Small factories and laboratories want parts fetched from one bench and set down at another without a person walking between them. They need a wheeled robot that carries goods in a tray and picks and places with its own six-axis arm and gripper. People work beside it, so it must notice them all round. Anyone near must be able to stop it, and after a stop or a power cut the arm must hold its load. It works indoors on level floors, standing free, with the arm stretched any way. No cable may run along the outside of the arm, and a spill in the tray must not reach the electrics.

It is sold through dealers, whose fitters must change a battery, a wheel or one axis of the arm with hand tools. The maker is a small robot builder with one assembly team, and it won't commission hardened moulds for this volume.

| Need | Target or limit |
|---|---|
| Volume | 100 a year |
| Base, over its bumpers | at most 800 x 550 mm |
| Mass, unloaded | at most 130 kg |
| Payload at the tool face, gripper included | 5 kg |
| Reach, shoulder axis to tool face | at least 800 mm |
| Parts to grip | up to 100 mm wide, 3.5 kg |
| Tray | 30 kg; three cartons of 124 x 154 x 150 mm, loaded by hand |
| Travel speed | at least 1 m/s |
| Floor, laden | 5 mm sill from a standstill; 1 in 12 ramp |
| Shift on one charge | 6 h at a mean of 240 W, 48 V |
| Tool face | ISO 9409-1-50-4-M6 |
| Charging dock | two contacts, 30 mm apart in height, centred 88 mm above the floor |

# The design

**What the arm does to the base**

Two needs pull against each other: a base small enough for an aisle, and an arm that may stretch any way from it. I start with the arm.

An upper arm of 425 mm, a forearm of 395 mm and 100 mm from the fifth axis to the tool face give 920 mm of reach. The payload alone asks 5 x 9.81 x 0.92 = 45 N m of the shoulder. With the arm's own weight I estimate 116 N m, and 135 N m if the whole 5 kg sits in the fingers.

The arm could stand in the middle of the base, but then it splits the tray. I put it at the rear, 166 mm behind the middle, on a raised deck at 450 mm. The tray in front gets an opening 344 mm long, enough for the three cartons. The front bumper is then 528 mm from the arm's upright axis, so about 390 mm of reach is left beyond it near shoulder height, and the fingers add to that.

I estimate that the stretched arm tips the base with 141 N m, or 155 N m at the shoulder's peak torque. The base should hold 169 N m sideways with its castors turned the worst way, and 189 N m ahead with the tray's whole load in its front row. That needs the weight low, so the 14 kg battery hangs in the bottom of the frame. Sideways, 169 less 141 leaves 28 N m, which a hand pressing on the tool with 30 N uses up. Castors and driven wheels must stand 35 mm further out on each side: that adds 110 x 9.81 x 0.035 = 38 N m and makes the base 544 mm wide. The extra steel in base plate and deck weighs 0.07 x 0.7 x 0.012 x 7,850 = 4.6 kg, and castor plates and skin bring it to about 6 kg. Rails, posts, units, cables and shells have to be laid out anew for this, and the lidar slot cut further back, or the front lidar's blind sector grows from 110° to 118°.

At a power cut the closing brakes pass the arm's swing on to the base. So the controller holds the finger tips under 0.4 m/s wherever they are more than 800 mm from the arm's upright axis. With the load 1.1 m out that is 0.36 rad/s, and the fall until the brakes bite, about 0.03 s, adds 0.3. The arm has at most 135/9.81 x 1.1 = 15 kg m², so it carries 15 x 0.66²/2 = 3.3 J. The wider base has 28 + 38 = 66 N m in hand, and its weight at an estimated height of 0.35 m gives 121 x 9.81 x 0.35 = 415 N m, so tipping it over takes about 66²/(2 x 415) = 5.2 J. The narrow base would go over at about 1 J, so the cap can't replace the stance. Ahead, with the tray's load in its front row, only 189 - 141 = 48 N m is in hand, and the swing can tip the body about the rockers' pivots. After 4° the rockers' heels land, and the front castors, whose wheels stand at least 99 mm further ahead, add 151 x 9.81 x 0.099 = 147 N m and catch it.

Jacking feet would steady the robot further, but they would have to work at every stop. I leave them out for now, and a real weakness stays open: only the braked tyres keep the base from turning. The controller must limit the arm's torque about the upright by pose and load. My estimate is 40 N m stretched ahead, but only 2 N m with 5 kg over a rear corner. A load has to be drawn in before it is swung. At a power cut the first axis's brake closes without regard to these limits. How far the base then turns must be worked out before release; if it is too far, the swing must be slower still or the feet come back.

**Keeping the driven wheels on the floor**

Two driven wheels and four castors turn on the spot and need only two motors. Fixed rigidly, they fail on the sill: with the front castors up on 5 mm, the driven wheels, 332 mm ahead of the rear castors' trailing wheels on a 536 mm base, hang 5 x 332/536 = 3.1 mm in the air. Springs would cure that, but the base would sink as the arm swings.

So each driven wheel shares a rocker with a front castor. The pivot lies 105 mm ahead of the axle and 123 mm behind the castor, which gives the tyre 99/204 = 49% of the pivot's load in forward travel, when the castor's wheel trails 24 mm behind its swivel. The rocker swings 4° each way, until its flat heel or toe lands on the base plate.

The wheels are bought 150 mm hub motors of 6 N m each. They push with 2 x 6/0.075 = 160 N. A 145 kg robot on the ramp needs 1,422/12 = 119 N, which leaves 41 N for rolling drag. At 920°/s they run 1.2 m/s.

**Two sizes of joint**

Six different joints would be six sets of patterns, spares and boards. One size throughout would hang needless weight on the wrist. I use a large joint for the first three axes and a small one for the last three, so 300 of each are built a year.

The large motor gives 2 N m. Through a 100 to 1 strain wave gear at 70% efficiency that is 140 N m, just above the 135 N m asked. At 180°/s the motor turns 3,000 rpm and its back-EMF peaks at 3 x 10 x 1.41 = 42 V, inside the 48 V supply. Its 400 W hold the full torque only to about 115°/s, so full speed is for part load. The small gear is rated at 24 N m. With 5 kg at the finger tips, up to 349 mm from the fourth axis, the load takes 17 N m, and the wrist's own weight brings it to about 20.

A crossed roller bearing carries each output: one ring takes tilt, thrust and radial load in the length of a single bearing. The spring brakes act before the gear, so they hold 2.4 x 100 = 240 N m on a large joint and 40 N m on a small one.

The dealers' fitters settle how the joints meet. A face flange with screws inside would mean opening the gear. Instead each output plugs into a socket, clocked by a dowel and held by radial countersunk screws: twelve M4 or eight M3. At 240 N m of twist and 150 N m of tilt an M4 sees √(400² + 500²) = 640 N. A rubber band slides over the heads. The joint comes away with its gear shut and its encoders set.

Housings and elbow are sand-cast in A356 and bored, because a barrel with a blended side port wastes most of a billet and the patterns suit this volume. Flanges, plates and cups are turned. The link tubes are drawn 6061, 100 x 4 and 76 x 3 mm, with turned collars, and at the elbow the casting's own spigot, bonded and screwed in. The upper one sees only about 6 MPa at 155 N m. Caps are printed in PA12.

Wires run through a tube on each axis, 14.8 or 8.2 mm in bore, and past the motor to the next joint. They are thin and loose, so that they twist inside the tube; software limits the travel to 175° or less each way. The arm's fuse is 15 A, which every plug and board in the chain must carry.

**The gripper**

Jaws on rails would need 60 mm of guided travel each, out in the dirt. Two parallelograms of flat links do it with pins alone. One bought electric cylinder moves 25.3 mm to close 120 mm. Its 450 N gives each finger at least 58 N. With rubber at a friction of 0.7 the pair holds 2 x 58 x 0.7 = 81 N, against 34 N for a 3.5 kg part. The cylinder's screw locks itself, so a power cut drops nothing. The cartons are 4 mm wider than the gripper opens and are only carried.

**Frame, skin and electrics**

The chassis is welded from laser-cut S235 on an 8 mm base plate, powder coated. A bolted frame would need machined seats all over; here only the rocker's pivot must be true, and a milled fork bolted on afterwards sees to that. Four 40 mm aluminium profiles carry a 15 mm arm plate, and four of 30 mm carry the tray plate.

The skin is two vacuum-formed ABS shells. Moulding them by injection would need the tools that the brief rules out, and folded sheet would need welded corners in the hollows that hold the stop buttons. Forming asks for 1° of draft and rounded edges, and openings are routed. The tray well is formed apart and bonded under the rim. Its floor is screwed down on a gasket, and a tube drains it out through the side.

A 30 Ah battery would hold exactly one shift when new, with nothing in reserve for ageing. In iron phosphate cells, 40 Ah would weigh about 5 kg more and outgrow the bay. So the battery has 112 lithium-ion NMC cells of 5 Ah, 14 in series and 8 abreast. They fill half of the 172 x 296 x 146 mm case and weigh about 8 kg, which leaves 6 of the 14 kg for the rest. Such cells catch fire more readily, so the case is steel with fire barriers between them, and the protection board cuts off when they grow hot.

A front lidar looks out through a slot between the shells. It leaves a blind sector of 110° behind it, and a second lidar looks back over 138° through a slot in the rear. The two stand 594 mm apart, so a wedge beside each rear flank, reaching almost 2 m out, is seen by neither. Both bumpers are safety edges. There are stop buttons at the rear and on both sides, and a radio hand unit. With a side button on the left only, someone on the right would have to reach round the rear corner or across the robot.

**Building and mending it**

The frame is welded first, then the rockers go on. The lower shell follows, then the middle deck with its electronics and posts, then the upper shell. Wheels, castors, battery and lidars go in from below, and come out the same way with the base standing on four screw-in legs. Joints are run in on the bench and plugged together from the foot outward. The tray floor comes up after four screws and uncovers the fuses. The upper shell is less kind: it closes round the arm's foot, so the arm must come off before it lifts.

**Check against the brief**

- Volume: met; 100 a year needs no hardened mould.
- Base: met, 716 x 474 mm over the bumpers, and 544 mm wide with the wider stance.
- Mass: about 110 kg by estimate, 116 kg with the wider base; to be weighed.
- Payload: met at the tool face by estimate, 116 of 140 N m. With the whole 5 kg in the fingers it is 135, which leaves little to speed the arm up with, so that is to be tested.
- Reach: met, 920 mm.
- Parts: met, 120 mm opening and 81 N of hold.
- Tray: met for the cartons' size; 30 kg to be tested.
- Speed: met, 1.2 m/s.
- Ramp: to be tested; at rated torque it holds only if rolling drag stays under 41 N, about 3% of the weight. With the wider base that falls to 160 - 1,481/12 = 36.6 N, or 2.5%.
- Sill: to be tested. I expect 6 mm from rest on a grippy floor; 10 mm would need a run-up.
- Shift: met by calculation; 6 h at 240 W take 1,440 Wh, and 48 x 40 x 0.8 = 1,536 Wh is left when the battery has aged to 80% of its capacity.
- Tool face and dock: met, by their sizes.
- Standing free: missed sideways until the stance is wider; the tipping margins are then to be tested, also with a power cut at the arm's capped speed. Turning is held only by the torque limits above, and stays open for a power cut.
- Holding after a stop: met by calculation, 240 N m against 135 and 40 against 20.
- Cables: met along the arm; short leads lie outside behind its foot and on the gripper, to its driver and camera.
- Seeing people all round: missed, because of the unseen wedges beside the rear flanks; they need a further sensor on each side. A safety-rated type that sees close along the flank both ways, and its place, are still to be found.
- Stopping: to be tested, with a button at the rear and on each side.
- Spills and the fitters' work: to be tested.

The model that follows still has the narrow stance and no side sensors. Both hold up the release, and so does the open question of how far a power cut turns the base.

design.py (build123d, millimetres) builds the pieces and their assembly, and ends with product, the parts list, where each made piece names the folder of its shop programs. Its other words: bodies: what moves as one, the first standing still; joins: how the copies of a body hold; joints: a tree, each at 0 in the pose drawn; stops: copies that meet at the end of a range; loops: pins that close a linkage; couples: gears, screws, belts and cables; rolls: how it runs on the floor; cables: drawn only; order: each copy with the way it comes from, and how far; show: about six seconds of the product at work; along: threaded on before the wire is fixed; carries: the load of its use; yearly: how many are made in a year; spec: the ratings, loads, sizes and flows of such a product; drives: what moves each axis; tools: tool points with their payload. Part 1 of 4:

FILE: design.py
"""Collaborative mobile robot: a differential-drive base with a cargo tray, a six-axis arm and a linkage gripper."""

import functools
import math
from collections import defaultdict, namedtuple
from types import SimpleNamespace

from build123d import *


# ---------------------------------------------------------------- standard parts
PITCH = {2.5: 0.45, 3: 0.5, 4: 0.7, 5: 0.8, 6: 1, 8: 1.25, 12: 1.75, 14: 1, 20: 1.5, 22: 1.5}  # M14 to M22 are fine threads
CLEAR = {2.5: 2.9, 3: 3.4, 4: 4.5, 5: 5.5, 6: 6.6, 8: 9}
HEAD = {2.5: 4.5, 3: 5.5, 4: 7, 5: 8.5, 6: 10, 8: 13}  # ISO 4762
KEY = {2.5: 2, 3: 2.5, 4: 3, 5: 4, 6: 5, 8: 6}
SEAT = {2.5: 5, 3: 6, 4: 8, 5: 10, 6: 11, 8: 15}  # counterbores
SUNK_HEAD = 2.24  # ISO 10642, in thread diameters
FLATS = {2.5: 5, 3: 5.5, 4: 7}
BREAK = 0.5  # lead-in chamfers
SLIP, PRESS, BOND, K5 = 0.04, 0.02, 0.06, 0.01  # on the diameter; k5 is the seat of a small ball bearing
NIP = 0.05  # a bearing ring stands so far proud of its seat, so that its clamp bears on it; the seat is faced to suit the ring

# ---------------------------------------------------------------- shells
DRAFT = 1  # the upright walls lean in so that they leave the forming tool
BODY_W, BODY_L, BODY_R = 450, 700, 80  # at the foot of the lower shell
FLOOR_GAP, BASE_T = 37, 8
BASE_Z = FLOOR_GAP + BASE_T
SLOT_Z, WAIST_Z = 146, 202  # floor and roof of the lidar slot
SLOT_Y, SLOT_NOSE, SLOT_ANGLE = -141, 60, 30  # where the slot ends at the sides; half width and sweep of its back wall
# Each shell is drawn with the mean wall of its forming, which is thicker at the skirt and thinner at the top; what must fit is on the tool's side or routed
LOWER_WALL, UPPER_WALL, WELL_WALL, WELL_FLOOR = 4.4, 4.3, 3.3, 3.6
LOWER_EDGES, UPPER_EDGES = ((3.6, 7), (8, 3)), ((3, 6.6), (6.5, 2.7))  # radii of sunken and raised edges, outside and inside
TRIM_STOCK, SHELL_GAP = 10, 1.5  # the lower shell hangs from the middle deck, clear of the base plate by more than its height scatters
SKIRT_Z, SKIRT_OUT = 190, 2.3  # the upper shell laps over the lower one
SKIRT_WALL, REBATE_Z = 3, 209  # its inside is routed up to here: it passes the lower shell by 1.8 a side and the middle deck by 3.8
TRAY_Z, RIM_Z, DECK_Z, RIM_W = 390, 418, 450, 17
STEP_Y0, STEP_Y1, TRAY_BACK = 42, 60, 13
TRAY_CORNER, TRAY_KNEE, WELL_DRAFT, WELL_EDGES, WELL_FLANGE = 6, 8, 3, ((3, 4), (6.3, 1.6)), 10  # the well is formed apart and bonded under the rim
TRAY_FLOOR_T, TRAY_FLOOR_IN, TRAY_HATCH, TRAY_HATCH_Y = 3, 5, (204, 270), -160  # the floor lifts out
TRAY_GASKET_W, TRAY_GASKET_EAR, TRAY_SPACER = 10, 24, (8, 2)  # the floor is screwed down on spacers, and squeezes the foam round the hatch by a third
TRAY_SEAT_Z = TRAY_Z - TRAY_FLOOR_T - TRAY_SPACER[1]
FINGER_NOTCH, FINGER_NOTCH_X = 25, -60  # in the floor's front edge, outside the gasket
DRAIN, DRAIN_Y, DRAIN_Z, DRAIN_PROUD = (8, 1, 23), -60, TRAY_SEAT_Z + 4.2, 4  # a tube leads spills out into the left scoop, below the gasket's top
SCOOP_Y, SCOOP_L, SCOOP_X, SCOOP_RUN, SCOOP_Z = 5, 246, 199, 27, 249  # middle, length and place of its back wall; run of its slopes; its floor
RECESS_W, RECESS_Y, RECESS_RUN, RECESS_Z = 236, 307, 45, 262
HATCH_X, HATCH_Y, HATCH_RIM = 190, 305, 14  # opening in the top of the lower shell
ROUTED_R = 3.5  # corners of the routed openings
WINDOW_W, WINDOW_H, WINDOW_Z, POCKET_D, POCKET_WALL = 60, 62, 323, 30, 2
POCKET_BACK, POCKET_RIM, LENS_DROP = (40, 54), 8, 10
EYE_SCREWS = [(x, y) for x in (-25, 25) for y in (-22, 22)]
DOCK_W, DOCK_H, DOCK_Z, DOCK_PROUD, DOCK_FLANGE = 124, 62, 88, 1, (146, 70, 8)
DOCK_SCREWS = [(x, y) for x in (-67, 67) for y in (-22, 22)]
CONTACT, CONTACT_PITCH = (113, 18, 10), 30
CONTACT_SCREW, CONTACT_BACK, CONTACT_SLEEVE = 40, 4, 8
PANEL, PANEL_Z, PANEL_RIM = (214, 144, 2), 355, 14  # service panel
PANEL_SCREWS = [(x, y) for x in (-100, 100) for y in (-65, 65)]
PANEL_HOLE, STOP_AT, SWITCH_AT, RESET_AT, INLET_AT, RELEASE_AT, RELIEF_AT = 22.3, (72, 30), (72, -30), (34, 30), (34, -30), (-2, -30), (0, 10)
SIDE_STOP_Y, SIDE_STOP_Z = 70, 410  # a stop button stands out of each scoop, behind the tray
REAR_SLOT, REAR_SLOT_Z = (280, 30), 171  # the rear lidar sees 138 degrees through it, and the front one's blind sector is 110
RELIEF_HOLE, RELIEF_CORD = (14, 12.6), 8  # strain relief of the arm's lead: diameter and flats of its hole
FAN_AT, FAN, FAN_T, FAN_HOLES = (-54, 0), 60, 25, 50
TRIM_T, THIN_TRIM_T, GLUE = 3, 1.5, 0.1
TRIM = [(270, 189), (-92, 189), (-122, 154), (37, 154), (66, 177), (270, 177)]  # y, z
TRIM_END = [(-93.5, 189), (SLOT_Y + 2, 189), (SLOT_Y + 2, SLOT_Z + 1), (-129.5, SLOT_Z + 1)]
TRIM_BAR = [(188, 171), (78, 171), (61, 158), (174, 158)]
SILL = [(204, 64), (107, 64), (89, 52), (-260, 52), (-260, BASE_Z + SHELL_GAP), (204, BASE_Z + SHELL_GAP)]
LIGHT, LIGHT_Y, LIGHT_Z, LIGHT_END = (166, 10, 2), 10, 199, 15
LIGHT_LEAD, LIGHT_NOTCH = 2.5, 12  # its wires leave above its middle, over the lower shell's edge and through a notch in the deck
BAFFLE, BAFFLE_Z = (176, 44), 172
LEDGE, BUMPER_W, BUMPER_T, BUMPER_Y = 1, 11, 6, -262
STRIP_H, STRIP_T, STRIP_Y = 20, 4, 206  # rear bumper strip
EDGE_LEAD_X, EDGE_NOTCH = 78, (5, 36)  # both bumpers are safety edges; their leads come in through a notch in the base plate and a hole in the shell
CARTON, CARTONS = (124, 154, 150), [(-73, -234), (112, -234), (112, -72)]  # carried only: they are wider than the gripper opens

# ---------------------------------------------------------------- chassis
CHEEK_X, CHEEK_T, BAY_Y, RAIL_T = 92, 6, 174, 10
RAIL_X0, RAIL_X1, RAIL_Y0, RAIL_Y1 = CHEEK_X, 162, -160, 290
RAIL_Z = WAIST_Z - RAIL_T
CROSS_W, CROSS_T, GUSSET_Y, GUSSET_Z, RIB_Y = 264, 6, -290, 136, -109
CASTOR_PLATE, CASTOR_PAD = (390, 141, 10), (81, 71, 10)
# The stretched arm with 5 kg in its fingers tips the base with 141 N m, and with 155 at J2's peak. The base holds 190 sideways and 264 to the rear (169 and 236 with
# its castors turned inward). Ahead, the body tips about the rockers' pivots: it holds 216 there, and 189 with the tray's whole 300 N in the front row.
CASTOR_X, CASTOR_Y, CASTOR_WELL, CASTOR_SHIFT = 154, 268, 128, 6  # the front castors shift as their rockers swing
CASTOR_D, CASTOR_W, CASTOR_H, CASTOR_OFF, CASTOR_HUB, CASTOR_T = 75, 25, 100, 24, 32, 2.5
CASTOR_TOP, CASTOR_HOLES, CASTOR_AXLE, CASTOR_RACE, CASTOR_RH = (77, 67), (61.5, 51.5), 8, 50, 9
WHEEL_D, WHEEL_W, WHEEL_X, AXLE_Y, AXLE_D, AXLE_FLAT, WHEEL_WELL = 150, 40, 180, -40, 16, 7, (48, 160)
AXLE_Z = WHEEL_D / 2
AXLE_CLAMP, AXLE_SCREW, AXLE_PLAY, CLAMP_GAP, AXLE_WELL = (44, 19, 10), 14, 0.2, 1, 52  # the clamp bears on the axle's flat, clear of the rocker
# Each rocker is a bogie that carries a drive wheel and a front castor: in travel the tyres bear 38% of the empty robot and 41% of the laden one, and all six
# wheels stay down on a 10 mm sill and at the foot of a 1 in 12 ramp.
PIVOT_Y, ROCKER_SWING, STOP_ARMS = -145, 4, (30, 50)
AXLE_ARM, CASTOR_ARM = AXLE_Y - PIVOT_Y, CASTOR_Y + PIVOT_Y
ROCKER_X, ROCKER_T, ROCKER_BACK, ROCKER_NECK, ROCKER_PLAY = 136.5, 19.5, 22, 53, 0.1
ROCKER_PIN, BUSH, BUSH_FLANGE = (15.975, 60), (16, 22, 16), (28, 3)  # the pin is ground to 16 f7, and runs with 0.02 to 0.05 of play in bushes that close to H7
PIN_PRESS, BUSH_PRESS = 0.035, 0.03
BLOCK, BLOCK_BRIDGE, BLOCK_CORNER, BLOCK_SCREW = (20, 48, 75), 10, 6.5, 15  # one leg of the fork, and the bridge over the rocker
BLOCK_GAP = ROCKER_T + 2 * (ROCKER_PLAY + BUSH_FLANGE[1])
LEG_M, LEGS = 12, [(x, y) for x in (-190, 190) for y in (-165, 150)]  # threads for the legs on which the robot stands for service
BATTERY, STRAP_W, STRAP_T, STRAP_R, STRAP_FOOT = (172, 296, 146), 60, 2, 2, 22
BATTERY_PAD, BATTERY_PAD_SET, BATTERY_WELL, BATTERY_TRAY = (STRAP_W, 40, 6), 4, (173.6, 344), (240, 360, 6)  # the foam is squeezed by a third
STRAP_H = BATTERY[2] + BATTERY_PAD_SET
LIDAR_Y, LIDAR_D, LIDAR_BASE, LIDAR_TOP, LIDAR_BRACKET_T, LIDAR_WELL = -297, 74, (60, 38), 196, 4, 84
LIDAR_SCREWS, BRACKET_SCREWS = [(x, y) for x in (-22, 22) for y in (-22, 22)], [(-52, -6), (52, -6), (0, 54)]
SHELF_T, SHELF_IN = 4, 4.5  # middle deck
SHELF_Z = WAIST_Z + SHELF_T
POST_X, ARM_POST, ARM_POST_Y, TRAY_POST, TRAY_POST_Y = 125, 40, (95, 240), 30, (-135, -10)
SHELF_BOLTS = [(x, y) for x in (-POST_X, POST_X) for y in (-90, 40, 168, 277)]
SHELL_SCREWS = [(x, y) for x in (-205, 205) for y in (-110, 60, 230)]
SHELF_WAYS = [(-112, 22, 18), (112, 22, 18), (0, -192, 30), (-175, 205, 26), (175, 205, 26), (62, 266, 22)]  # x, y, diameter: cables and air
ARM_PLATE, PAD_T, TRAY_PLATE_T = (300, 195, 15), 5, 6
ARM_PLATE_Z = DECK_Z - PAD_T - ARM_PLATE[2]
TRAY_PLATE_Z = TRAY_SEAT_Z - WELL_FLOOR - TRAY_PLATE_T
TRAY_PLATE, TRAY_PLATE_Y = (340, 330), -155
TRAY_SCREWS = [(x, y) for x in (-120, 120) for y in (-280, -40)]
POWER_BOARD, POWER_AT, POWER_LIFT, BOARD_T = (160, 84), (0, -262), 10, 1.6
POWER_HOLES = [(x, y) for x in (-74, 0, 74) for y in (-36, 36)]
POWER_PLUGS = {"battery": (-52, 32), "drives": (-18, 32), "logic": (16, 32), "dock": (50, 32), "inlet": (50, -32), "signal": (14, -34)}
FUSES = {"drives": (-18, 13), "logic": (16, 13), "dock": (62, 21), "inlet": (36, -24)}
EAR, EAR_T = 12, 2
Unit = namedtuple("Unit", "size at screws grams finish bought")
UNITS = {
    "Arm controller": Unit((164, 140, 70), (0, 160), 4, 2100, "dark grey paint", "cobot controller 48 V DC, soft start, arm output limited and fused at 15 A, CAN with terminator, two-channel stop input"),
    "Computer": Unit((164, 104, 55), (0, -2), 4, 1400, "black paint", "fanless industrial computer 12 V 40 W"),
    "Wheel driver": Unit((150, 64, 32), (0, -126), 4, 450, "black paint", "two-axis hub servo driver 48 V, 2 x 15 A, soft start, CAN, two-channel torque-off, brake outputs with release input"),
    "Converter 24 V": Unit((54, 74, 32), (-130, -250), 2, 300, "aluminium", "DC-DC converter 48 V to 24 V, 120 W"),
    "Converter 12 V": Unit((54, 74, 32), (130, -250), 2, 300, "aluminium", "DC-DC converter 48 V to 12 V, 120 W"),
    "Safety relay": Unit((36, 90, 90), (170, -92), 2, 260, "yellow plastic", "configurable safety relay 24 V 3 W, 16 safe inputs, separate emergency and protective stops, delayed contacts, feedback loop"),
    "Stop receiver": Unit((50, 24, 60), (5, 272), 2, 180, "yellow plastic", "radio stop receiver 24 V 2 W, two safe outputs, CAN, paired with a hand unit: stop button, enabling switch, axis keys"),
    "Contactor": Unit((36, 56, 58), (-170, -92), 2, 320, "black plastic", "DC contactor 80 V 50 A, coil 24 V 4 W with diode, mirror contact"),
    "Braking resistor": Unit((28, 90, 22), (-168, 105), 2, 160, "aluminium", "aluminium-clad braking resistor 5 ohm"),
    "Router": Unit((26, 84, 74), (172, 105), 2, 260, "dark grey paint", "industrial wireless router 12 V 6 W"),
    "Inertial unit": Unit((30, 24, 14), (-45, 272), 2, 30, "red paint", "inertial measuring unit 5 V, USB"),
}
SECOND_CONTACTOR = (-170, -8)  # in series with the first
UNITS_AT = [*((name, unit.at) for name, unit in UNITS.items()), ("Contactor", SECOND_CONTACTOR)]

# ---------------------------------------------------------------- arm
ARM_Y, UPPER_ARM, FOREARM, TOOL_OFFSET = 166, 425, 395, 100
POSE = (-60.5, -20.4, -36.9, -5.3, 1, -4)
LIMITS = (175, 175, 160, 175, 175, 175)
SEAM_SLOPE, BEAD = 25, (0.8, 2.5)
RATIO, GASKET_T, GASKET_SET, CAP_WALL = 100, 3, 2, 3  # the foam gasket is squeezed by a third
READER, RING_T, RING_LIP, RING_GAP, RING_SCREW, HUB_FLAT, TUBE_FLAT = (5, 5, 1), 4, 0.7, 0.5, (2.5, 5), 0.8, 0.3
WAVE_SPIGOT, TRACK_UNDER, BOSS_PIN_DEPTH = 2.5, 0.05, 4  # the bearing passes over the seal's track without touching it
END_FLOAT = 0.1  # each rotor bearing takes the gear's thrust one way, against a shoulder; the cup's seat is bored to suit
HUB_PLAY = 0.2  # across the shaft's flats, on which the brake's disc floats
SINK, COLLAR_GAP, BAND_PLAY, BAND_STRETCH = 0.25, 0.2, 0.2, 2  # a socket's screws lie under a rubber band, whose bore is so much smaller than its seat
PLUG_ANGLES = {"window": 0, "window signal": 0, "tube": 90, "tube signal": 215, "motor": 240, "brake": 120}  # on a driver board
PLUG_ASIDE, PLUG_REACH, READER_ANGLE, STANDOFF_ANGLE = {"window": -8, "window signal": 7.5}, 5.3, 135, 45  # reach: from a socket's middle to its wires
MOTOR_TAB, BOARD_FLAT = (49.5, 16), 4.7  # the large board's motor socket hangs beside the motor cup; the wires go down past the flat
MOTOR_PEG, MOTOR_PEG_AT = 1.6, (3.2, 5.5)  # hole for the peg of that socket, a Hirose DF63, from the socket's middle
POWER_WIRE, SIGNAL_WIRE, CAMERA_LEAD = 1.2, 1, 2  # thin-walled wires of 0.5 and 0.25 mm2, and a bundle of micro-coaxial ones
CABLE_PLATE_T, CABLE_PLATE_LIP, CABLE_ARM, CABLE_BRIDGE, CABLE_BRIDGE_WALL, CABLE_SCREW_L = 2, 0.5, 5, (2.5, 10, 2.8), 1.2, 16
TAB_PROP_AT, TAB_PROP_D, TAB_RIB_LIFT = (39, 247), 4, 1.5  # radius and angle of the prop that backs the large board's motor socket; its rib clears the chips


def joint(**sizes):
    """One size of joint. z runs along its axis from the middle of the port toward the cap, and the port looks along +x."""
    j = SimpleNamespace(**sizes)
    j.z_flange = j.out - j.socket
    j.z_end = j.out + j.gap
    j.z_roller = j.z_end + j.retainer_t
    j.z_disc = j.z_roller + j.roller[2]
    j.z_boss = j.z_disc + j.disc_t
    j.z_spline = j.z_boss + j.cup_l
    j.z_plate = j.z_spline + j.spline_w
    j.z_motor = j.z_plate + j.plate_t
    j.z_stack = j.z_motor + 1.5 + j.winding
    j.z_floor = j.z_stack + j.stack + j.winding + 1
    j.z_back = j.z_floor + j.floor_t
    j.z_board = j.z_back + j.standoff
    j.z_rotor_ring = j.z_board - READER[2] - RING_GAP - RING_T
    j.z_output_ring = j.z_board + BOARD_T + READER[2] + RING_GAP
    j.z_wires = j.z_output_ring + RING_T + RING_GAP + CABLE_PLATE_T
    j.z_pillar = j.z_motor + j.cup_flange[1] + j.pillar
    j.z_shaft = j.z_plate - 0.5
    j.z_web = j.z_spline + j.pilot_h
    j.z_guide = j.z_stack + j.stack - j.guide[2]
    j.z_spigot = j.z_boss + j.boss[2] - 1
    j.tube_bore = round(j.tube[0] - 2 * j.tube[1], 1)
    j.wave_pilot = j.guide[1] + 0.5
    j.plugs = dict(zip(PLUG_ANGLES, j.plugs))  # how far out each socket lies
    return j


LARGE = joint(
    name="Large", r=57, port=75, port_r=56, blend=8, out=-70, gap=1, seam=49, top=82,
    wall=4, window=40, skirt=106, gear_room=67,
    pilot=100, socket=12, band=(110, 12, 2.5), bolts=12, bolt=4, bolt_l=12, dowel=(4, 10), dowel_r=44, collar_bore=76, pilot_h=3,
    roller=(50, 80, 13), out_seal=(58, 72, 4), retainer_t=5, retainer_pcd=93, retainer_n=8, retainer_m=4, retainer_l=12,
    disc_t=3, boss=(22, 44, 6), boss_pcd=33, boss_n=8, boss_m=6, boss_l=20, boss_pin=(4, 12), cup_l=22, teeth_d=63.5,
    spline_d=85, spline_w=10, spline_pcd=75, spline_n=12, spline_m=4, spline_l=25,
    wave_web=5, wave_pcd=32, wave_n=4, wave_l=10, tube=(17.2, 1.2), guide=(17, 23, 4),
    plate_d=101, plate_t=12.5, seal=(40, 50, 4), front=(40, 52, 7), rear=(25, 37, 7), shaft_bore=19.5,
    motor_d=76, stack=25, winding=5, air_d=53, rotor_bore=40, rim=2,
    cup_d=80, cup_flange=(97, 4), cup_pcd=88, floor_t=8.5, m=3, cup_screw_l=10, stud=5, pillar=50, cap_screw_l=16,
    brake=(24, 58, 15), brake_pcd=51, brake_l=20, ring=(23, 36), standoff=22, board_d=78, board_pcd=68, plugs=(29, 29, 33.5, 32, 44.5, 33.5), motor_wire=1.8, key_angle=255)
SMALL = joint(
    name="Small", r=38, port=50, port_r=37, blend=5, out=-52, gap=0.5, seam=27, top=66,
    wall=3.5, window=26, skirt=70, gear_room=46,
    pilot=66, socket=8.5, band=(72, 9, 2.5), bolts=8, bolt=3, bolt_l=8, dowel=(3, 8), dowel_r=29.5, collar_bore=52, pilot_h=2.5,
    roller=(30, 55, 10), out_seal=(37, 48, 3), retainer_t=3.5, retainer_pcd=61.5, retainer_n=6, retainer_m=3, retainer_l=8,
    disc_t=2.5, boss=(13, 27, 4), boss_pcd=20, boss_n=6, boss_m=4, boss_l=16, boss_pin=(3, 10), cup_l=21.5, teeth_d=43.2,
    spline_d=60, spline_w=6.5, spline_pcd=54, spline_n=6, spline_m=3, spline_l=20,
    wave_web=3.5, wave_pcd=20, wave_n=3, wave_l=8, tube=(10.2, 1), guide=(10, 15, 4),
    plate_d=68, plate_t=9.5, seal=(25, 32, 4), front=(25, 32, 4), rear=(17, 26, 5), shaft_bore=12,
    motor_d=50, stack=14, winding=4, air_d=35, rotor_bore=26, rim=1.6,
    cup_d=54.5, cup_flange=(66, 3), cup_pcd=61, floor_t=7, m=2.5, cup_screw_l=8, stud=4, pillar=45, cap_screw_l=16,
    brake=(16, 42, 9), brake_pcd=35, brake_l=14, ring=(15, 26), standoff=15, board_d=64, board_pcd=48.5, plugs=(21.5, 21.5, 26.5, 26.5, 26.5, 26.5), motor_wire=1, key_angle=180)
CROWN = [(0, 67, 10.5, 57), (3, 76, 5.5, 52), (6, LARGE.top, 0, 44)]  # the large cap's sloping back: x, z, slant, half width
CAP_EDGE = 6
FOOT_H, FOOT_SQUARE, FOOT_FLAT_H, FOOT_PCD, LUG_R, LUG_BLEND = 55, 106, 42, 132, 9.5, 6
LUG_H, LUG_SEAT, LUG_RUN = 34.5, 15, FOOT_PCD / 2 + LUG_R - LARGE.r  # the lugs slope down from the barrel at 45 degrees, and their screws are sunk
FOOT_NOTCH, FOOT_NOTCH_X = (14, 10, 3), 34  # in the front face, to lever the foot off its dowels
FOOT_BORE, FOOT_DOWEL, SOCKET_Z, SOCKET_M, LEAD_Y = 66, (6, 46), 22, 20, 313
UPPER_TUBE, FORE_TUBE, SPIGOT, TUBE_SKIM = (100, 4), (76, 3), 24, 0.5
COLLAR_H, COLLAR_EDGE, WRIST_COLLAR_H = 9, 4.5, 2
ELBOW_AXIS, ELBOW_X, ELBOW_WALL, ELBOW_BORE, ELBOW_FLOOR, ELBOW_NECK = 41, 62, 6, 57, 17, 9
ELBOW = [((56, 0), (-56, 0), 56), ((56.2, 0.6), (-56, 15), 56), ((56.8, 1.3), (-50, 38), 55), ((57.6, 2), (-31, 59), 52),
         ((58.8, 2.5), (-2, 73), 46.5), ((60.2, 2.8), (31, 78.5), 40.5), ((ELBOW_X, 3), (ELBOW_X, 79), 38)]  # inside of the bend, outside, half width
NOSE_D, NOSE_H, TOOL_PCD, TOOL_RECESS, TOOL_DOWEL, TOOL_BORE, TOOL_CLOCK = 63, 14, 50, (31.5, 6), 6, 30, 15  # ISO 9409-1-50-4-M6

# ---------------------------------------------------------------- gripper; z runs from the tool flange to the finger tips
ADAPTER_D, ADAPTER_T, ADAPTER_LIP, TONGUE = 82, 10, 13.5, (90, 92, 4)
WRIST_CAMERA, WRIST_CAMERA_Y, WRIST_CAMERA_SCREWS = (158, 26, 31), 80, 45
GRIP_POST_D, GRIP_POST_L, GRIP_POST_PCD, GRIP_POST_STUD = 8, 43, 44, 7
ACTUATOR_D, ACTUATOR_END, ACTUATOR_NECK, ROD_D = 22, 44, 18, 6
ACTUATOR_TAIL, ACTUATOR_M, ROD_GUIDE, ROD_COLLAR = -31, 14, 20, (9, 3)  # its motor reaches back into the tool flange, and its nose is screwed into the yoke
GRIP_DRIVER, GRIP_DRIVER_Y, GRIP_DRIVER_SCREWS = (44, 22, 11), 54, 52  # behind the camera
YOKE_Z = ADAPTER_T + GRIP_POST_L
YOKE_HUB, YOKE_HUB_H, YOKE_X0, YOKE_X1, YOKE_END, JAW_T = 56, 17, 24.5, 56, 100, 10
LINK_L, LINK_W, LINK_T, LINK_MID, LINK_ANGLE, LINK_PIN, SIDE_PLAY = 70, 14, 3, 35, 40, (4, 16), 0.2
PIVOTS, PIVOT_Z, OPENING = (31, 50), 94, 120
SLIDER_PIN, SLIDER_Z, SLIDER_H, SLIDER_W, SLIDER_WEB, DRIVE_LINK_W = 11, 112, 12, 35, 8.4, 10
FINGER = [(-14, 0), (-7, -7), (26, -7), (26, 4), (-1, 70), (-14, 70)]  # about its inner pin
FINGER_PAD, FINGER_PAD_Y = (JAW_T, 64, 2), 36  # rubber on its gripping face
LEAD_SLOT, LEAD_ANGLE = 8, 75  # in the adapter; it is open, so that the leads are laid in with their plugs on


def linkage(angle):
    """Places of the drive pin and of the finger's inner pin, with the links at this angle."""
    s, c = math.sin(math.radians(angle)), math.cos(math.radians(angle))
    return (PIVOTS[0] + LINK_MID * s, PIVOT_Z + LINK_MID * c), (PIVOTS[0] + LINK_L * s, PIVOT_Z + LINK_L * c)


DRIVE_PIN, FINGER_PIN = linkage(LINK_ANGLE)
DRIVE_LINK_L = round(math.dist(DRIVE_PIN, (SLIDER_PIN, SLIDER_Z)), 3)
SHUT_PIN = linkage(math.degrees(math.asin((FINGER_PIN[0] - OPENING / 2 + 0.2 - PIVOTS[0]) / LINK_L)))[0]
STROKE = round(SLIDER_Z - SHUT_PIN[1] + math.sqrt(DRIVE_LINK_L**2 - (SHUT_PIN[0] - SLIDER_PIN) ** 2), 1)

# ---------------------------------------------------------------- frames
X, Y, Z = Vector(1, 0, 0), Vector(0, 1, 0), Vector(0, 0, 1)
UP = (Align.CENTER, Align.CENTER, Align.MIN)
DOWN = (Align.CENTER, Align.CENTER, Align.MAX)
LEAN = math.tan(math.radians(DRAFT))
FLIP = Rot(180, 0, 0)


def frame(origin, x, z):
    return Plane(origin, x_dir=x, z_dir=z).location


def point(place, x=0, y=0, z=0):
    return (place * Pos(x, y, z)).position


def way(place, x=0, y=0, z=1):
    return point(place, x, y, z) - place.position


def circle(pcd, n, start=0):
    return [(pcd / 2 * math.cos(a), pcd / 2 * math.sin(a)) for a in (math.radians(start + 360 * k / n) for k in range(n))]


def grid(w, h, x=0, y=0):
    return [(x + i * w / 2, y + k * h / 2) for i in (-1, 1) for k in (-1, 1)]


def on(place, spots, z=0):
    return [place * Pos(x, y, z) for x, y in spots]


def wall_frame(out, half, z0, z):
    """On a drafted wall that looks along out and stands at half at height z0: z out of the wall, y up it."""
    return frame(out * (half - (z - z0) * LEAN) + Z * z, Z.cross(out), out + Z * LEAN)


def port_frame(j):
    """On a housing's port: z out of it, x toward the cap."""
    return frame((j.port, 0, 0), Z, X)


def seam_frame(j):
    return Pos(0, 0, j.seam) * Rot(0, -SEAM_SLOPE, 0)


HOME = Location()
DOCK = wall_frame(-Y, BODY_L / 2, BASE_Z, DOCK_Z)
WINDOW = wall_frame(-Y, BODY_L / 2 + SKIRT_OUT, SKIRT_Z, WINDOW_Z)
SERVICE = wall_frame(Y, RECESS_Y, RECESS_Z, PANEL_Z)
REAR = wall_frame(Y, BODY_L / 2, BASE_Z, REAR_SLOT_Z)
EDGE_LEAD = Pos(EDGE_LEAD_X, 0, 0) * wall_frame(Y, BODY_L / 2, BASE_Z, BASE_Z + STRIP_H / 2)
SIDE_STOPS = [Pos(0, SIDE_STOP_Y, 0) * wall_frame(X * s, SCOOP_X, SCOOP_Z, SIDE_STOP_Z) for s in (1, -1)]
DRAIN_AT = frame((wall_frame(X, SCOOP_X, SCOOP_Z, DRAIN_Z).position.X, DRAIN_Y, DRAIN_Z), Y, X)
FLANKS = [wall_frame(X * s, BODY_W / 2, BASE_Z, BASE_Z) for s in (1, -1)]
LIGHTS = [wall_frame(X * s, BODY_W / 2 + SKIRT_OUT, SKIRT_Z, LIGHT_Z) * Pos(s * LIGHT_Y, 0, 0) for s in (1, -1)]
ROCKERS = [frame((x, PIVOT_Y, AXLE_Z), Y, X) for x in (ROCKER_X, -ROCKER_X - ROCKER_T)]
BLOCKS = [Pos(rocker.position.X + ROCKER_T / 2, PIVOT_Y, BASE_Z) for rocker in ROCKERS]
WHEELS = [frame((s * WHEEL_X, AXLE_Y, AXLE_Z), Z, X * s) for s in (1, -1)]
CASTORS = [Pos(s * CASTOR_X, y, CASTOR_H) for y in (-CASTOR_Y, CASTOR_Y) for s in (1, -1)]
END_PLATES = [Rot(0, 0, a) * Pos(0, BAY_Y, CASTOR_H) for a in (0, 180)]
LIDARS = [Rot(0, 0, a) * Pos(0, LIDAR_Y, CASTOR_H - LIDAR_BRACKET_T) for a in (0, 180)]
FOOT = Pos(0, ARM_Y, DECK_Z)

# Each joint has two frames on one axis: its housing's, and its output's, which is turned against it by the joint's angle.
OUTPUT1 = FOOT * Pos(0, 0, FOOT_H - LARGE.out)
HOUSING1 = OUTPUT1 * Rot(0, 0, 180 + POSE[0])
OUTPUT2 = HOUSING1 * port_frame(LARGE) * Pos(0, 0, -LARGE.out)
HOUSING2 = OUTPUT2 * Rot(0, 0, POSE[1])
HOUSING3 = HOUSING2 * Pos(UPPER_ARM, 0, 0) * Rot(0, 0, 180)
OUTPUT3 = HOUSING3 * Rot(0, 0, POSE[2])
BEND = OUTPUT3 * Pos(0, 0, LARGE.out - ELBOW_NECK) * Rot(0, 180, 0)
HOUSING4 = BEND * Pos(FOREARM, 0, ELBOW_AXIS) * Rot(0, 0, 180)
OUTPUT4 = HOUSING4 * Rot(0, 0, POSE[3])
HOUSING5 = OUTPUT4 * Pos(0, 0, SMALL.out) * port_frame(SMALL).inverse()
OUTPUT5 = HOUSING5 * Rot(0, 0, -90 + POSE[4])
HOUSING6 = OUTPUT5 * Pos(0, 0, SMALL.out) * port_frame(SMALL).inverse()
OUTPUT6 = HOUSING6 * Rot(0, 0, -90 + POSE[5])
TOOL = OUTPUT6 * Pos(0, 0, -TOOL_OFFSET) * FLIP
UPPER_TUBE_AT = HOUSING2 * port_frame(LARGE) * Pos(0, 0, COLLAR_H)
FORE_TUBE_AT = HOUSING4 * port_frame(SMALL) * Pos(0, 0, WRIST_COLLAR_H)
UPPER_TUBE_L = UPPER_ARM - 2 * (LARGE.port + COLLAR_H)
FORE_TUBE_L = FOREARM - ELBOW_X - SMALL.port - WRIST_COLLAR_H
Axle = namedtuple("Axle", "name size housing output stands turns")  # stands, turns: the links of its housing and of its output
AXES = [Axle("J1", LARGE, HOUSING1, OUTPUT1, "shoulder", "base"), Axle("J2", LARGE, HOUSING2, OUTPUT2, "upper arm", "shoulder"),
        Axle("J3", LARGE, HOUSING3, OUTPUT3, "upper arm", "forearm"), Axle("J4", SMALL, HOUSING4, OUTPUT4, "forearm", "wrist 1"),
        Axle("J5", SMALL, HOUSING5, OUTPUT5, "wrist 1", "wrist 2"), Axle("J6", SMALL, HOUSING6, OUTPUT6, "wrist 2", "hand")]

# ---------------------------------------------------------------- features that many pieces share
Bore = namedtuple("Bore", "at along d depth through tap tap_depth sink seat ream", defaults=(0, 0, 0, None, 0))


def plain(places, d, depth, through=True):
    """Holes that go down from each place, against its z."""
    return [Bore(p.position, way(p, z=-1), d, depth, through) for p in places]


def tapped(places, m, reach, through=False):
    """Threads for a screw that reaches so far in; in a through hole, reach is the wall."""
    thread = reach if through else math.ceil(2 * (reach + 1.5 * PITCH[m])) / 2
    depth = reach if through else thread + math.ceil(4 * PITCH[m]) / 2
    return [h._replace(tap=m, tap_depth=thread) for h in plain(places, round(round((m - PITCH[m]) * 20) / 20, 2), depth, through)]


def sunk(places, m, wall):
    return [h._replace(sink=round(SUNK_HEAD * m, 2)) for h in plain(places, CLEAR[m], wall)]


def seated(places, m, wall, grip):
    return [h._replace(seat=(SEAT[m], wall - grip)) for h in plain(places, CLEAR[m], wall)]


def reamed(places, d, depth, through=False, chip_room=1):
    return [h._replace(ream=d, tap_depth=depth) for h in plain(places, round(d - 0.2, 1), depth if through else depth + chip_room, through)]


def section(profile):
    """A half section for revolving, from (r, z) corners; a third number is a chamfer."""
    with BuildSketch(Plane.XZ) as half:
        Polygon(*broken(profile), align=None)
    return half.sketch


def broken(profile):
    corners = []
    for before, here, after in zip(profile[-1:] + profile, profile, profile[1:] + profile[:1]):
        for other in (before, after) if len(here) > 2 else ():
            part = here[2] / math.dist(here[:2], other[:2])
            corners.append((here[0] + (other[0] - here[0]) * part, here[1] + (other[1] - here[1]) * part))
        if len(here) == 2:
            corners.append(here)
    return corners


def ring(bore, outside, z0, z1, edge=0):
    return [(d / 2, z, edge)[:3 if edge and d else 2] for d, z in ((bore, z0), (outside, z0), (outside, z1), (bore, z1))]


def turned(profile):
    with BuildPart() as piece:
        revolve(section(profile), Axis.Z)
    return piece.part


@functools.cache
def cutter(d, depth, through, tap, tap_depth, sink, seat, ream):
    """What drill, tap, reamer and countersink take out, with z along the hole. Threads are plain, at the major diameter."""
    r, past = (tap or ream or d) / 2, 0.6
    mouth = [(sink / 2, -past), (sink / 2, 0), (r, sink / 2 - r)] if sink else [(seat[0] / 2, -past), (seat[0] / 2, seat[1]), (r, seat[1])] if seat else [(r, -past)]
    step = [(r, tap_depth), (d / 2, tap_depth), (d / 2, depth)] if 0 < tap_depth < depth else [(r, depth)]
    end = [(r, depth + past), (0, depth + past)] if through else [*step, (0, depth + 0.3 * d)]
    return turned([(0, -past), *mouth, *end])


def drill(holes):
    add([Plane(h.at, z_dir=h.along).location * cutter(*h[2:]) for h in holes], mode=Mode.SUBTRACT)


def drilled(profile, holes):
    """A turned piece with its holes."""
    with BuildPart() as piece:
        revolve(section(profile), Axis.Z)
        drill(holes)
    return piece.part


def plate(outline, thickness, holes=()):
    """A flat piece from z = 0 up."""
    with BuildPart() as piece:
        extrude(outline, thickness, dir=Z)
        if holes:
            drill(holes)
    return piece.part


def outline(corners, radius=0):
    with BuildSketch() as flat:
        Polygon(*corners, align=None)
        if radius:
            fillet(flat.vertices(), radius)
    return flat.sketch


def both_sides(corners):
    return [*corners, *((-x, y) for x, y in reversed(corners))]


def pierce(spots, d):
    with Locations(*spots):
        Circle(d / 2, mode=Mode.SUBTRACT)


# ---------------------------------------------------------------- joints: made pieces
# Joints and links plug into each other: a flange or collar stands on the floor of a socket, clocked by a dowel and held by a ring of screws across the wall.
# With the band slid back, each comes away by these screws alone, its gear shut and its encoders set. At 150 N m of tilt and the brake's 240 N m, an M4 carries 640 N.
def bolt_places(j, mouth, diameter):
    """The ring of screws across a socket whose mouth looks along z."""
    return [mouth * Rot(0, 0, 360 * (k + 0.5) / j.bolts) * frame((diameter / 2, 0, -j.socket / 2), Z, X) for k in range(j.bolts)]


def socket_wall(j):
    return (j.band[0] - j.pilot) / 2


def socket_holes(j, mouth):
    return {"floor": reamed(on(mouth, [(j.dowel_r, 0)], -j.socket), j.dowel[0] - PRESS / 2, j.dowel[1] / 2),
            "wall": [h._replace(sink=h.sink + 2 * SINK) for h in sunk(bolt_places(j, mouth, j.band[0]), j.bolt, socket_wall(j))]}


def cut_socket(j, mouth):
    """The bore with its lead-in, and the band's seat round it."""
    r = j.pilot / 2
    add(mouth * turned([(0, -j.socket), (r, -j.socket), (r, -BREAK), (r + BREAK + 1, 1), (0, 1)]), mode=Mode.SUBTRACT)
    add(mouth * turned(ring(j.band[0], 2 * j.r + 10, -j.band[1], 1)), mode=Mode.SUBTRACT)


def band(j):
    """An endless rubber ring, at its free size. It waits on the barrel while a socket's screws are driven, and is then slid into its seat over them."""
    seat, wide, wall = j.band
    bore = seat - BAND_STRETCH
    with BuildPart() as hoop:
        revolve(section(ring(bore, bore + 2 * wall, BAND_PLAY - wide, -BAND_PLAY)), Axis.Z)
    return hoop.part


def retainer_spots(j):
    return circle(j.retainer_pcd, j.retainer_n)


def spline_spots(j):
    return circle(j.spline_pcd, j.spline_n, 180 / j.spline_n)


def spline_grip(j):
    return j.plate_t - j.spline_m - 0.5


def housing_holes(j):
    return {"output": tapped(on(Pos(0, 0, j.z_roller + NIP) * FLIP, retainer_spots(j)), j.retainer_m, j.retainer_l - j.retainer_t),
            "cap": tapped(on(HOME, spline_spots(j), j.z_spline), j.spline_m, j.spline_l - j.spline_w - spline_grip(j)),
            **socket_holes(j, port_frame(j))}


def barrel(j, stock=0):
    """The outside of a housing: the barrel, and the port blended into it."""
    with BuildPart() as tee:
        with Locations(Pos(0, 0, j.z_end - stock) * Rot(0, 0, 180)):
            Cylinder(j.r, j.top - j.z_end + 2 * stock, align=UP)
        with Locations(frame((0, 0, 0), Z, X)):
            Cylinder(j.port_r, j.port + stock, align=UP)
        fillet([e for e in tee.edges() if e.geom_type not in (GeomType.LINE, GeomType.CIRCLE)], j.blend)
    return tee.part


def housing_room(j, stock=0):
    """Skirt, seat of the crossed roller bearing, room for the flexspline and motor room; with stock, as the core leaves them. The small motor room is bored."""
    room, low, high, face = j.r - j.wall - stock / 2 * (j is SMALL), j.z_end - 10, j.top + 10, j.z_roller + NIP - stock
    return [(0, low), (j.skirt / 2 - stock, low), (j.skirt / 2 - stock, face), (j.roller[1] / 2 - stock, face),
            (j.roller[1] / 2 - stock, j.z_disc - stock), (j.gear_room / 2 - stock, j.z_disc - stock), (j.gear_room / 2 - stock, j.z_web),
            (room, j.z_web, 2) if stock or j is LARGE else (room, j.z_web), (room, high), (0, high)]


def housing(j):
    with BuildPart() as body:
        add(barrel(j))
        split(bisect_by=Plane(seam_frame(j)), keep=Keep.BOTTOM)
        revolve(section(housing_room(j)), Axis.Z, mode=Mode.SUBTRACT)
        with Locations((0, 0, j.z_spline)):  # pilot of the circular spline
            Cylinder(j.spline_d / 2 + PRESS / 2, j.pilot_h + 1, align=UP, mode=Mode.SUBTRACT)
        cut_socket(j, port_frame(j))
        with Locations(port_frame(j)):  # the cables' window
            Cylinder(j.window / 2, j.port - j.r / 2, align=DOWN, mode=Mode.SUBTRACT)
        with Locations(Pos(0, 0, j.z_roller + NIP) * FLIP):
            Cone(j.roller[1] / 2, j.roller[1] / 2 + BREAK, BREAK, align=DOWN, mode=Mode.SUBTRACT)
        drill(sum(housing_holes(j).values(), []))
    return body.part


def flange_profile(j):
    """The cable tube is pressed in down to a lip."""
    hub, spigot, bore, lip, stop = (j.roller[0] - PRESS) / 2, (j.boss[0] - SLIP) / 2, j.guide[0] / 2, j.tube_bore / 2, cable_tube_ends(j)[0]
    return [(lip, j.z_flange, BREAK), ((j.pilot - SLIP) / 2, j.z_flange, BREAK), ((j.pilot - SLIP) / 2, j.out, BREAK),
            (j.out_seal[0] / 2, j.out), (j.out_seal[0] / 2, j.z_roller, BREAK), (hub, j.z_roller),
            (hub, j.z_disc - NIP, BREAK), (spigot, j.z_disc - NIP), (spigot, j.z_spigot, 0.3), (bore, j.z_spigot, 0.3), (bore, stop), (lip, stop)]


def boss_spots(j):
    return circle(j.boss_pcd, j.boss_n)


def boss_pins(j):
    """Screws of class 12.9 hold the brake's torque by friction, 257 and 50 N m."""
    return circle(j.boss_pcd, 2, 180 / j.boss_n)


def boss_holes(j, top, wall):
    return plain(on(HOME, boss_spots(j), top), CLEAR[j.boss_m], wall) + reamed(on(HOME, boss_pins(j), top), j.boss_pin[0] + SLIP, wall, True)


def flange_holes(j):
    return {"top": reamed(on(HOME, [(j.dowel_r, 0)], j.out), j.dowel[0] + SLIP, j.socket, True)
            + tapped(on(HOME, boss_spots(j), j.z_disc - NIP), j.boss_m, j.boss_l - j.boss[2] - j.disc_t)
            + reamed(on(HOME, boss_pins(j), j.z_disc - NIP), j.boss_pin[0] - PRESS / 2, BOSS_PIN_DEPTH),
            "rim": tapped(bolt_places(j, Pos(0, 0, j.out), j.pilot - SLIP), j.bolt, j.bolt_l + SINK - socket_wall(j))}


def retainer_profile(j):
    return ring(j.out_seal[1], j.skirt - 0.15, j.z_end, j.z_roller, 0.3)


def retainer_holes(j):
    return sunk(on(Pos(0, 0, j.z_end) * FLIP, retainer_spots(j)), j.retainer_m, j.retainer_t)


def disc_profile(j):
    return ring(j.boss[0], j.out_seal[0], j.z_disc, j.z_boss, 0.3)


def disc_holes(j):
    return boss_holes(j, j.z_boss, j.disc_t)


def bearing_plate_profile(j):
    """Lip seal toward the gear, bearing toward the motor; a skirt centres it on the circular spline, a rim centres the motor cup."""
    lip, skirt, rim = j.front[1] / 2 - 1.5, j.spline_d / 2 + PRESS, j.cup_flange[0] / 2
    return [(j.seal[1] / 2, j.z_plate, 0.3), (skirt, j.z_plate), (skirt, j.z_plate - 2, 0.3), (j.plate_d / 2, j.z_plate - 2, BREAK), (j.plate_d / 2, j.z_motor + 1.5),
            (rim, j.z_motor + 1.5, 0.3), (rim, j.z_motor), (j.front[1] / 2, j.z_motor, 0.3), (j.front[1] / 2, j.z_motor - j.front[2]), (lip, j.z_motor - j.front[2]),
            (lip, j.z_plate + j.seal[2]), (j.seal[1] / 2, j.z_plate + j.seal[2])]


def pillar_spots(j):
    return circle(j.cup_pcd, 3, 60)


def bearing_plate_holes(j):
    return (seated(on(HOME, spline_spots(j), j.z_motor), j.spline_m, j.plate_t, spline_grip(j))
            + tapped(on(HOME, circle(j.cup_pcd, 6), j.z_motor), j.m, j.cup_screw_l - j.cup_flange[1]))


def motor_cup_profile(j):
    seat, room, lip, rim = (j.motor_d + BOND) / 2, j.motor_d / 2 - j.rim / 2, j.rear[1] / 2 - 2, (j.cup_flange[0] - SLIP) / 2
    floor = j.z_floor + j.rear[2] + END_FLOAT
    return [(seat, j.z_motor, BREAK), (rim, j.z_motor, 0.3), (rim, j.z_motor + j.cup_flange[1], 0.3), (j.cup_d / 2, j.z_motor + j.cup_flange[1]), (j.cup_d / 2, j.z_back, 0.3),
            (lip, j.z_back, 0.3), (lip, floor), (j.rear[1] / 2, floor), (j.rear[1] / 2, j.z_floor, BREAK), (room, j.z_floor),
            (room, j.z_stack + j.stack), (seat, j.z_stack + j.stack)]


def standoff_spots(j):
    return circle(j.board_pcd, 3, STANDOFF_ANGLE)


def brake_spots(j):
    return circle(j.brake_pcd, 3, 90)


def lead_exit(j):
    """Where the motor's leads leave the cup."""
    return Rot(0, 0, PLUG_ANGLES["motor"]) * frame((j.cup_d / 2, 0, j.z_floor - j.winding / 2 - 0.7), Z, X)


def motor_cup_holes(j):
    return {"back": plain(on(HOME, circle(j.cup_pcd, 6), j.z_motor + j.cup_flange[1]), CLEAR[j.m], j.cup_flange[1])
            + tapped(on(HOME, brake_spots(j), j.z_back), j.m, j.floor_t, True) + tapped(on(HOME, standoff_spots(j), j.z_back), j.m, j.stud),
            "side": plain([lead_exit(j)], j.winding - 0.5, (j.cup_d - j.motor_d + j.rim) / 2)}


def rotor_seats(j):
    """The ground radii: inside for the wave generator and the cable tube's bearing, outside for the seal and both bearings."""
    return (j.wave_pilot / 2, (j.guide[1] - K5) / 2), ((j.seal[0] - TRACK_UNDER) / 2, (j.front[0] + K5) / 2, (j.rear[0] + K5) / 2)


def rotor_shaft_profile(j):
    """Seat of the cable tube's bearing and pilot of the wave generator; seal track, front bearing, collar, rotor, rear bearing, brake hub, encoder ring."""
    (pilot, guide), (track, front, rear) = rotor_seats(j)
    collar, rotor, journal = max(j.front[0], j.rotor_bore) / 2 + 1, (j.rotor_bore - BOND) / 2, j.z_motor - j.front[2] - 0.5
    bore, hub, end, stop = j.shaft_bore / 2, (j.brake[0] - SLIP) / 2, (j.ring[0] - PRESS) / 2, j.z_guide + j.guide[2]
    return [(bore, stop + 0.5), (j.guide[1] / 2 - 1, stop + 0.5), (j.guide[1] / 2 - 1, stop), (guide, stop), (guide, j.z_guide - 0.5), (pilot, j.z_guide - 1),
            (pilot, j.z_shaft, 0.3), (track, j.z_shaft, BREAK), (track, journal), (front, journal), (front, j.z_motor), (collar, j.z_motor),
            (collar, j.z_stack - 2), (rotor, j.z_stack - 2), (rotor, j.z_stack + j.stack + 2.5, BREAK), (rear + 1, j.z_stack + j.stack + 2.5), (rear + 1, j.z_floor),
            (rear, j.z_floor), (rear, j.z_floor + j.rear[2] + 0.5, 0.3), (hub, j.z_floor + j.rear[2] + 0.5), (hub, j.z_rotor_ring, 0.25), (end, j.z_rotor_ring),
            (end, j.z_rotor_ring + RING_T, 0.3), (bore, j.z_rotor_ring + RING_T)]


def wave_spots(j):
    return circle(j.wave_pcd, j.wave_n)


def rotor_shaft_holes(j):
    return tapped(on(Pos(0, 0, j.z_shaft) * FLIP, wave_spots(j)), j.m, j.wave_l - j.wave_web)


def hub_flats(j):
    """Distance across the two flats that drive the brake's hub and the encoder ring, and the height where they begin."""
    return j.brake[0] - 2 * HUB_FLAT, j.z_back + 0.4


def rotor_shaft(j):
    across, z = hub_flats(j)
    with BuildPart() as shaft:
        revolve(section(rotor_shaft_profile(j)), Axis.Z)
        with Locations(*[(0, s * (across - HUB_PLAY + 4) / 2, z) for s in (-1, 1)]):
            Box(j.brake[0], 4, j.standoff, align=UP, mode=Mode.SUBTRACT)
        drill(rotor_shaft_holes(j))
    return shaft.part


def cable_tube_ends(j):
    return j.z_flange + 1, j.z_output_ring + RING_T - RING_LIP


def cable_tube_profile(j):
    """Tight in the output flange; beyond it, a sliding fit in its bearing and in the encoder ring."""
    (start, end), seat, free = cable_tube_ends(j), (j.guide[0] + PRESS) / 2, (j.guide[0] - PRESS) / 2
    return [(j.tube_bore / 2, start), (seat, start, 0.3), (seat, j.z_spigot), (free, j.z_spigot), (free, end, 0.3), (j.tube_bore / 2, end)]


def tube_flat(j):
    """The flat for the ring's set screw: how far from the axis, and the height where it begins."""
    return j.guide[0] / 2 - TUBE_FLAT, j.z_output_ring


def cable_tube(j):
    x, z = tube_flat(j)
    with BuildPart() as tube:
        revolve(section(cable_tube_profile(j)), Axis.Z)
        with Locations((-x, 0, z)):
            Box(2, j.guide[0], RING_T, align=(Align.MAX, Align.CENTER, Align.MIN), mode=Mode.SUBTRACT)
    return tube.part


def cap_form(j, inset):
    """The outside of a cap, or with an inset its room: the large one has a sloping back, the small one a rounded edge."""
    with BuildPart() as form:
        if j is LARGE:
            sections = []
            for k, (x, z, slant, half) in enumerate(CROWN):
                with BuildSketch(Pos(x, 0, z - inset * (0.6 + 0.2 * k)) * Rot(0, -slant, 0), mode=Mode.PRIVATE) as oval:
                    r = half - inset * (1 - 0.3 * k)
                    Ellipse(r / math.cos(math.radians(slant)), r)
                sections.append(oval.sketch.face())
            loft(sections)
            extrude(sections[0], j.top, dir=-Z)
        else:
            Cylinder(j.r - inset, j.top - inset, align=UP)
            fillet(form.edges().sort_by(Axis.Z)[-1], CAP_EDGE - inset)
    return form.part


def seam_oval(r):
    with BuildSketch() as oval:
        Ellipse(r / math.cos(math.radians(SEAM_SLOPE)), r)
    return oval.sketch


def cap_seat(j):
    return j.z_pillar + j.cap_screw_l - 2 * j.m - 1

def cap(j):
    rim = seam_frame(j) * Pos(0, 0, GASKET_SET)
    with BuildPart() as shell:
        add(cap_form(j, 0))
        extrude(seam_frame(j) * seam_oval(j.r + BEAD[0]), GASKET_SET + BEAD[1], dir=Z)
        add(cap_form(j, CAP_WALL), mode=Mode.SUBTRACT)
        with BuildPart():  # bosses that stand on the pillars
            with Locations(*on(HOME, pillar_spots(j), j.z_pillar)):
                Cylinder(SEAT[j.m] / 2 + 1.6, j.top, align=UP)
            add(cap_form(j, CAP_WALL / 2), mode=Mode.INTERSECT)
        split(bisect_by=Plane(rim), keep=Keep.TOP)
        drill(seated(on(HOME, pillar_spots(j), j.top), j.m, j.top - j.z_pillar, cap_seat(j) - j.z_pillar))
    return shell.part


def gasket_outline(j):
    with BuildSketch() as flat:
        add(seam_oval(j.r))
        add(seam_oval(j.r - j.wall), mode=Mode.SUBTRACT)
    return flat.sketch


def board_outline(j):
    """Round, with a hole for the cable tube, notches for the cap's bosses and a flat for the wires."""
    with BuildSketch() as flat:
        Circle(j.board_d / 2)
        if j is LARGE:
            RectangleRounded(*MOTOR_TAB, 3, rotation=PLUG_ANGLES["motor"], align=(Align.MIN, Align.CENTER))
        pierce([(0, 0)], j.guide[0] + 2.5)
        pierce(standoff_spots(j), j.m + 0.2)
        pierce(pillar_spots(j), SEAT[j.m] + 4.6 + 2 * (j is LARGE))
        with Locations((j.board_d / 2, 0)):
            Rectangle(2 * BOARD_FLAT, j.board_d, mode=Mode.SUBTRACT)
    return flat.sketch


def cable_plate(j):
    """It stands still over the turning ring. Its rounded mouth is narrower than the tube, and the wires are tied to its bridges, so that they twist in the tube only."""
    mouth, rim, low = j.tube_bore / 2 - CABLE_PLATE_LIP, j.ring[1] / 2 + RING_GAP, j.z_wires - CABLE_PLATE_T
    (thick, wide, high), wall = CABLE_BRIDGE, CABLE_BRIDGE_WALL
    with BuildPart() as guide:
        revolve(section(ring(2 * mouth, 2 * rim, low, j.z_wires)), Axis.Z)
        inner, outer = guide.edges().filter_by(GeomType.CIRCLE).group_by(Axis.Z)[-1].sort_by(SortBy.RADIUS)
        fillet(inner, CABLE_PLATE_T - 0.1)
        fillet(outer, 1)
        with Locations((0, 0, j.z_wires)):  # three arms, and their posts on the board
            with PolarLocations(rim - 2, 3, STANDOFF_ANGLE):
                Box(j.board_pcd / 2 - rim + 2, CABLE_ARM, CABLE_PLATE_T, align=(Align.MIN, Align.CENTER, Align.MAX))
            with Locations(*standoff_spots(j)):
                Cylinder(j.m + 0.75, j.z_wires - j.z_board - BOARD_T, align=DOWN)
        with Locations(*[Rot(0, 0, PLUG_ANGLES[name]) * Pos(rim - 4, 0, j.z_wires) for name in ("window", "tube", "tube signal")]):
            Box(thick, wide + 2 * wall, high + wall, align=UP)
            Box(thick, wide, high, align=UP, mode=Mode.SUBTRACT)
        if j is LARGE:
            prop, tall = circle(2 * TAB_PROP_AT[0], 1, TAB_PROP_AT[1])[0], j.z_wires - j.z_board - BOARD_T
            with BuildSketch(Plane.XY.offset(j.z_wires)):
                SlotCenterPoint((Vector(prop) + Vector(standoff_spots(j)[2])) / 2, prop, TAB_PROP_D + 1)
            extrude(amount=TAB_RIB_LIFT - tall)
            with Locations((*prop, j.z_wires)):
                Cylinder(TAB_PROP_D / 2, tall, align=DOWN)
        drill(plain(on(HOME, standoff_spots(j), j.z_wires), CLEAR[j.m], j.z_wires - j.z_board - BOARD_T))
    return guide.part


def reader_place(j):
    return Rot(0, 0, READER_ANGLE) * Pos(sum(j.ring) / 4, 0, j.z_board)


def make_large_housing():
    return housing(LARGE)


def make_small_housing():
    return housing(SMALL)


def make_large_output_flange():
    return drilled(flange_profile(LARGE), sum(flange_holes(LARGE).values(), []))


def make_small_output_flange():
    return drilled(flange_profile(SMALL), sum(flange_holes(SMALL).values(), []))


def make_large_retainer():
    return drilled(retainer_profile(LARGE), retainer_holes(LARGE))


def make_small_retainer():
    return drilled(retainer_profile(SMALL), retainer_holes(SMALL))


def make_large_clamp_disc():
    return drilled(disc_profile(LARGE), disc_holes(LARGE))


def make_small_clamp_disc():
    return drilled(disc_profile(SMALL), disc_holes(SMALL))


def make_large_bearing_plate():
    return drilled(bearing_plate_profile(LARGE), bearing_plate_holes(LARGE))


def make_small_bearing_plate():
    return drilled(bearing_plate_profile(SMALL), bearing_plate_holes(SMALL))


def make_large_motor_cup():
    return drilled(motor_cup_profile(LARGE), sum(motor_cup_holes(LARGE).values(), []))


def make_small_motor_cup():
    return drilled(motor_cup_profile(SMALL), sum(motor_cup_holes(SMALL).values(), []))


def make_large_rotor_shaft():
    return rotor_shaft(LARGE)


def make_small_rotor_shaft():
    return rotor_shaft(SMALL)


def make_large_cable_tube():
    return cable_tube(LARGE)


def make_small_cable_tube():
    return cable_tube(SMALL)


def make_large_cap():
    return cap(LARGE)


def make_small_cap():
    return cap(SMALL)


def make_large_band():
    return band(LARGE)


def make_small_band():
    return band(SMALL)


def make_large_cable_plate():
    return cable_plate(LARGE)


def make_small_cable_plate():
    return cable_plate(SMALL)


def make_large_gasket():
    return plate(gasket_outline(LARGE), GASKET_T)


def make_small_gasket():
    return plate(gasket_outline(SMALL), GASKET_T)


def make_large_driver_board():
    with BuildPart() as board:
        add(plate(board_outline(LARGE), BOARD_T))
        with Locations(Rot(0, 0, PLUG_ANGLES["motor"]) * Pos(LARGE.plugs["motor"], 0) * Pos(*MOTOR_PEG_AT, BOARD_T)):
            Hole(MOTOR_PEG / 2)
    return board.part


def make_small_driver_board():
    return plate(board_outline(SMALL), BOARD_T)


# ---------------------------------------------------------------- joints: bought pieces
def raceway(bearing, play=0):
    """Where the rings meet; the balls or rollers are drawn as a bead on the outer one"""
    d, od, w = bearing
    r, deep = d / 2 + 0.2 * (od - d) + play, 0.08 * (od - d)
    return [(r, 0), (r, w / 2 - deep), (r - deep, w / 2), (r, w / 2 + deep), (r, w)]


def make_inner_ring(bearing):
    return turned([(bearing[0] / 2, bearing[2], 0.3), (bearing[0] / 2, 0, 0.3), *raceway(bearing)])


def make_outer_ring(bearing):
    return turned([(bearing[1] / 2, bearing[2], 0.3), (bearing[1] / 2, 0, 0.3), *raceway(bearing, 0.03)])


def make_lip_seal(seal):
    """Drawn as fitted: free, its lip is smaller than the shaft and its rim 0.2 larger than the seat"""
    d, od, w = seal
    t = min((od - d) / 7, 1)
    return turned([(d / 2, 0.2 * w), (d / 2 + t, 0), (d / 2 + 1.4 * t, 0.7 * w), (od / 2 - t, 0.7 * w), (od / 2 - t, 0), (od / 2, 0), (od / 2, w), (d / 2 + 0.7 * t, w), (d / 2, 0.45 * w)])


def make_circular_spline(j):
    """The fine teeth, here and on the flexspline, are drawn as smooth faces"""
    return drilled(ring(j.teeth_d + 0.1, j.spline_d, j.z_spline, j.z_plate, BREAK), plain(on(HOME, spline_spots(j), j.z_plate), CLEAR[j.spline_m], j.spline_w))


def make_flexspline(j):
    r, t, (bore, boss, high) = j.teeth_d / 2 - 0.2, 0.012 * j.teeth_d, j.boss
    profile = [(bore / 2, j.z_boss, 0.3), (boss / 2, j.z_boss), (boss / 2, j.z_boss + 1), (r - t / 2, j.z_boss + 1, 2), (r - t / 2, j.z_spline - t), (r, j.z_spline), (r, j.z_plate - 0.3),
               (r - 1.5 * t, j.z_plate - 0.3), (r - 1.5 * t, j.z_boss + 1 + t, 1.6), (boss / 2, j.z_boss + 1 + t), (boss / 2, j.z_boss + high), (bore / 2, j.z_boss + high)]
    return drilled(profile, boss_holes(j, j.z_boss + high, high))
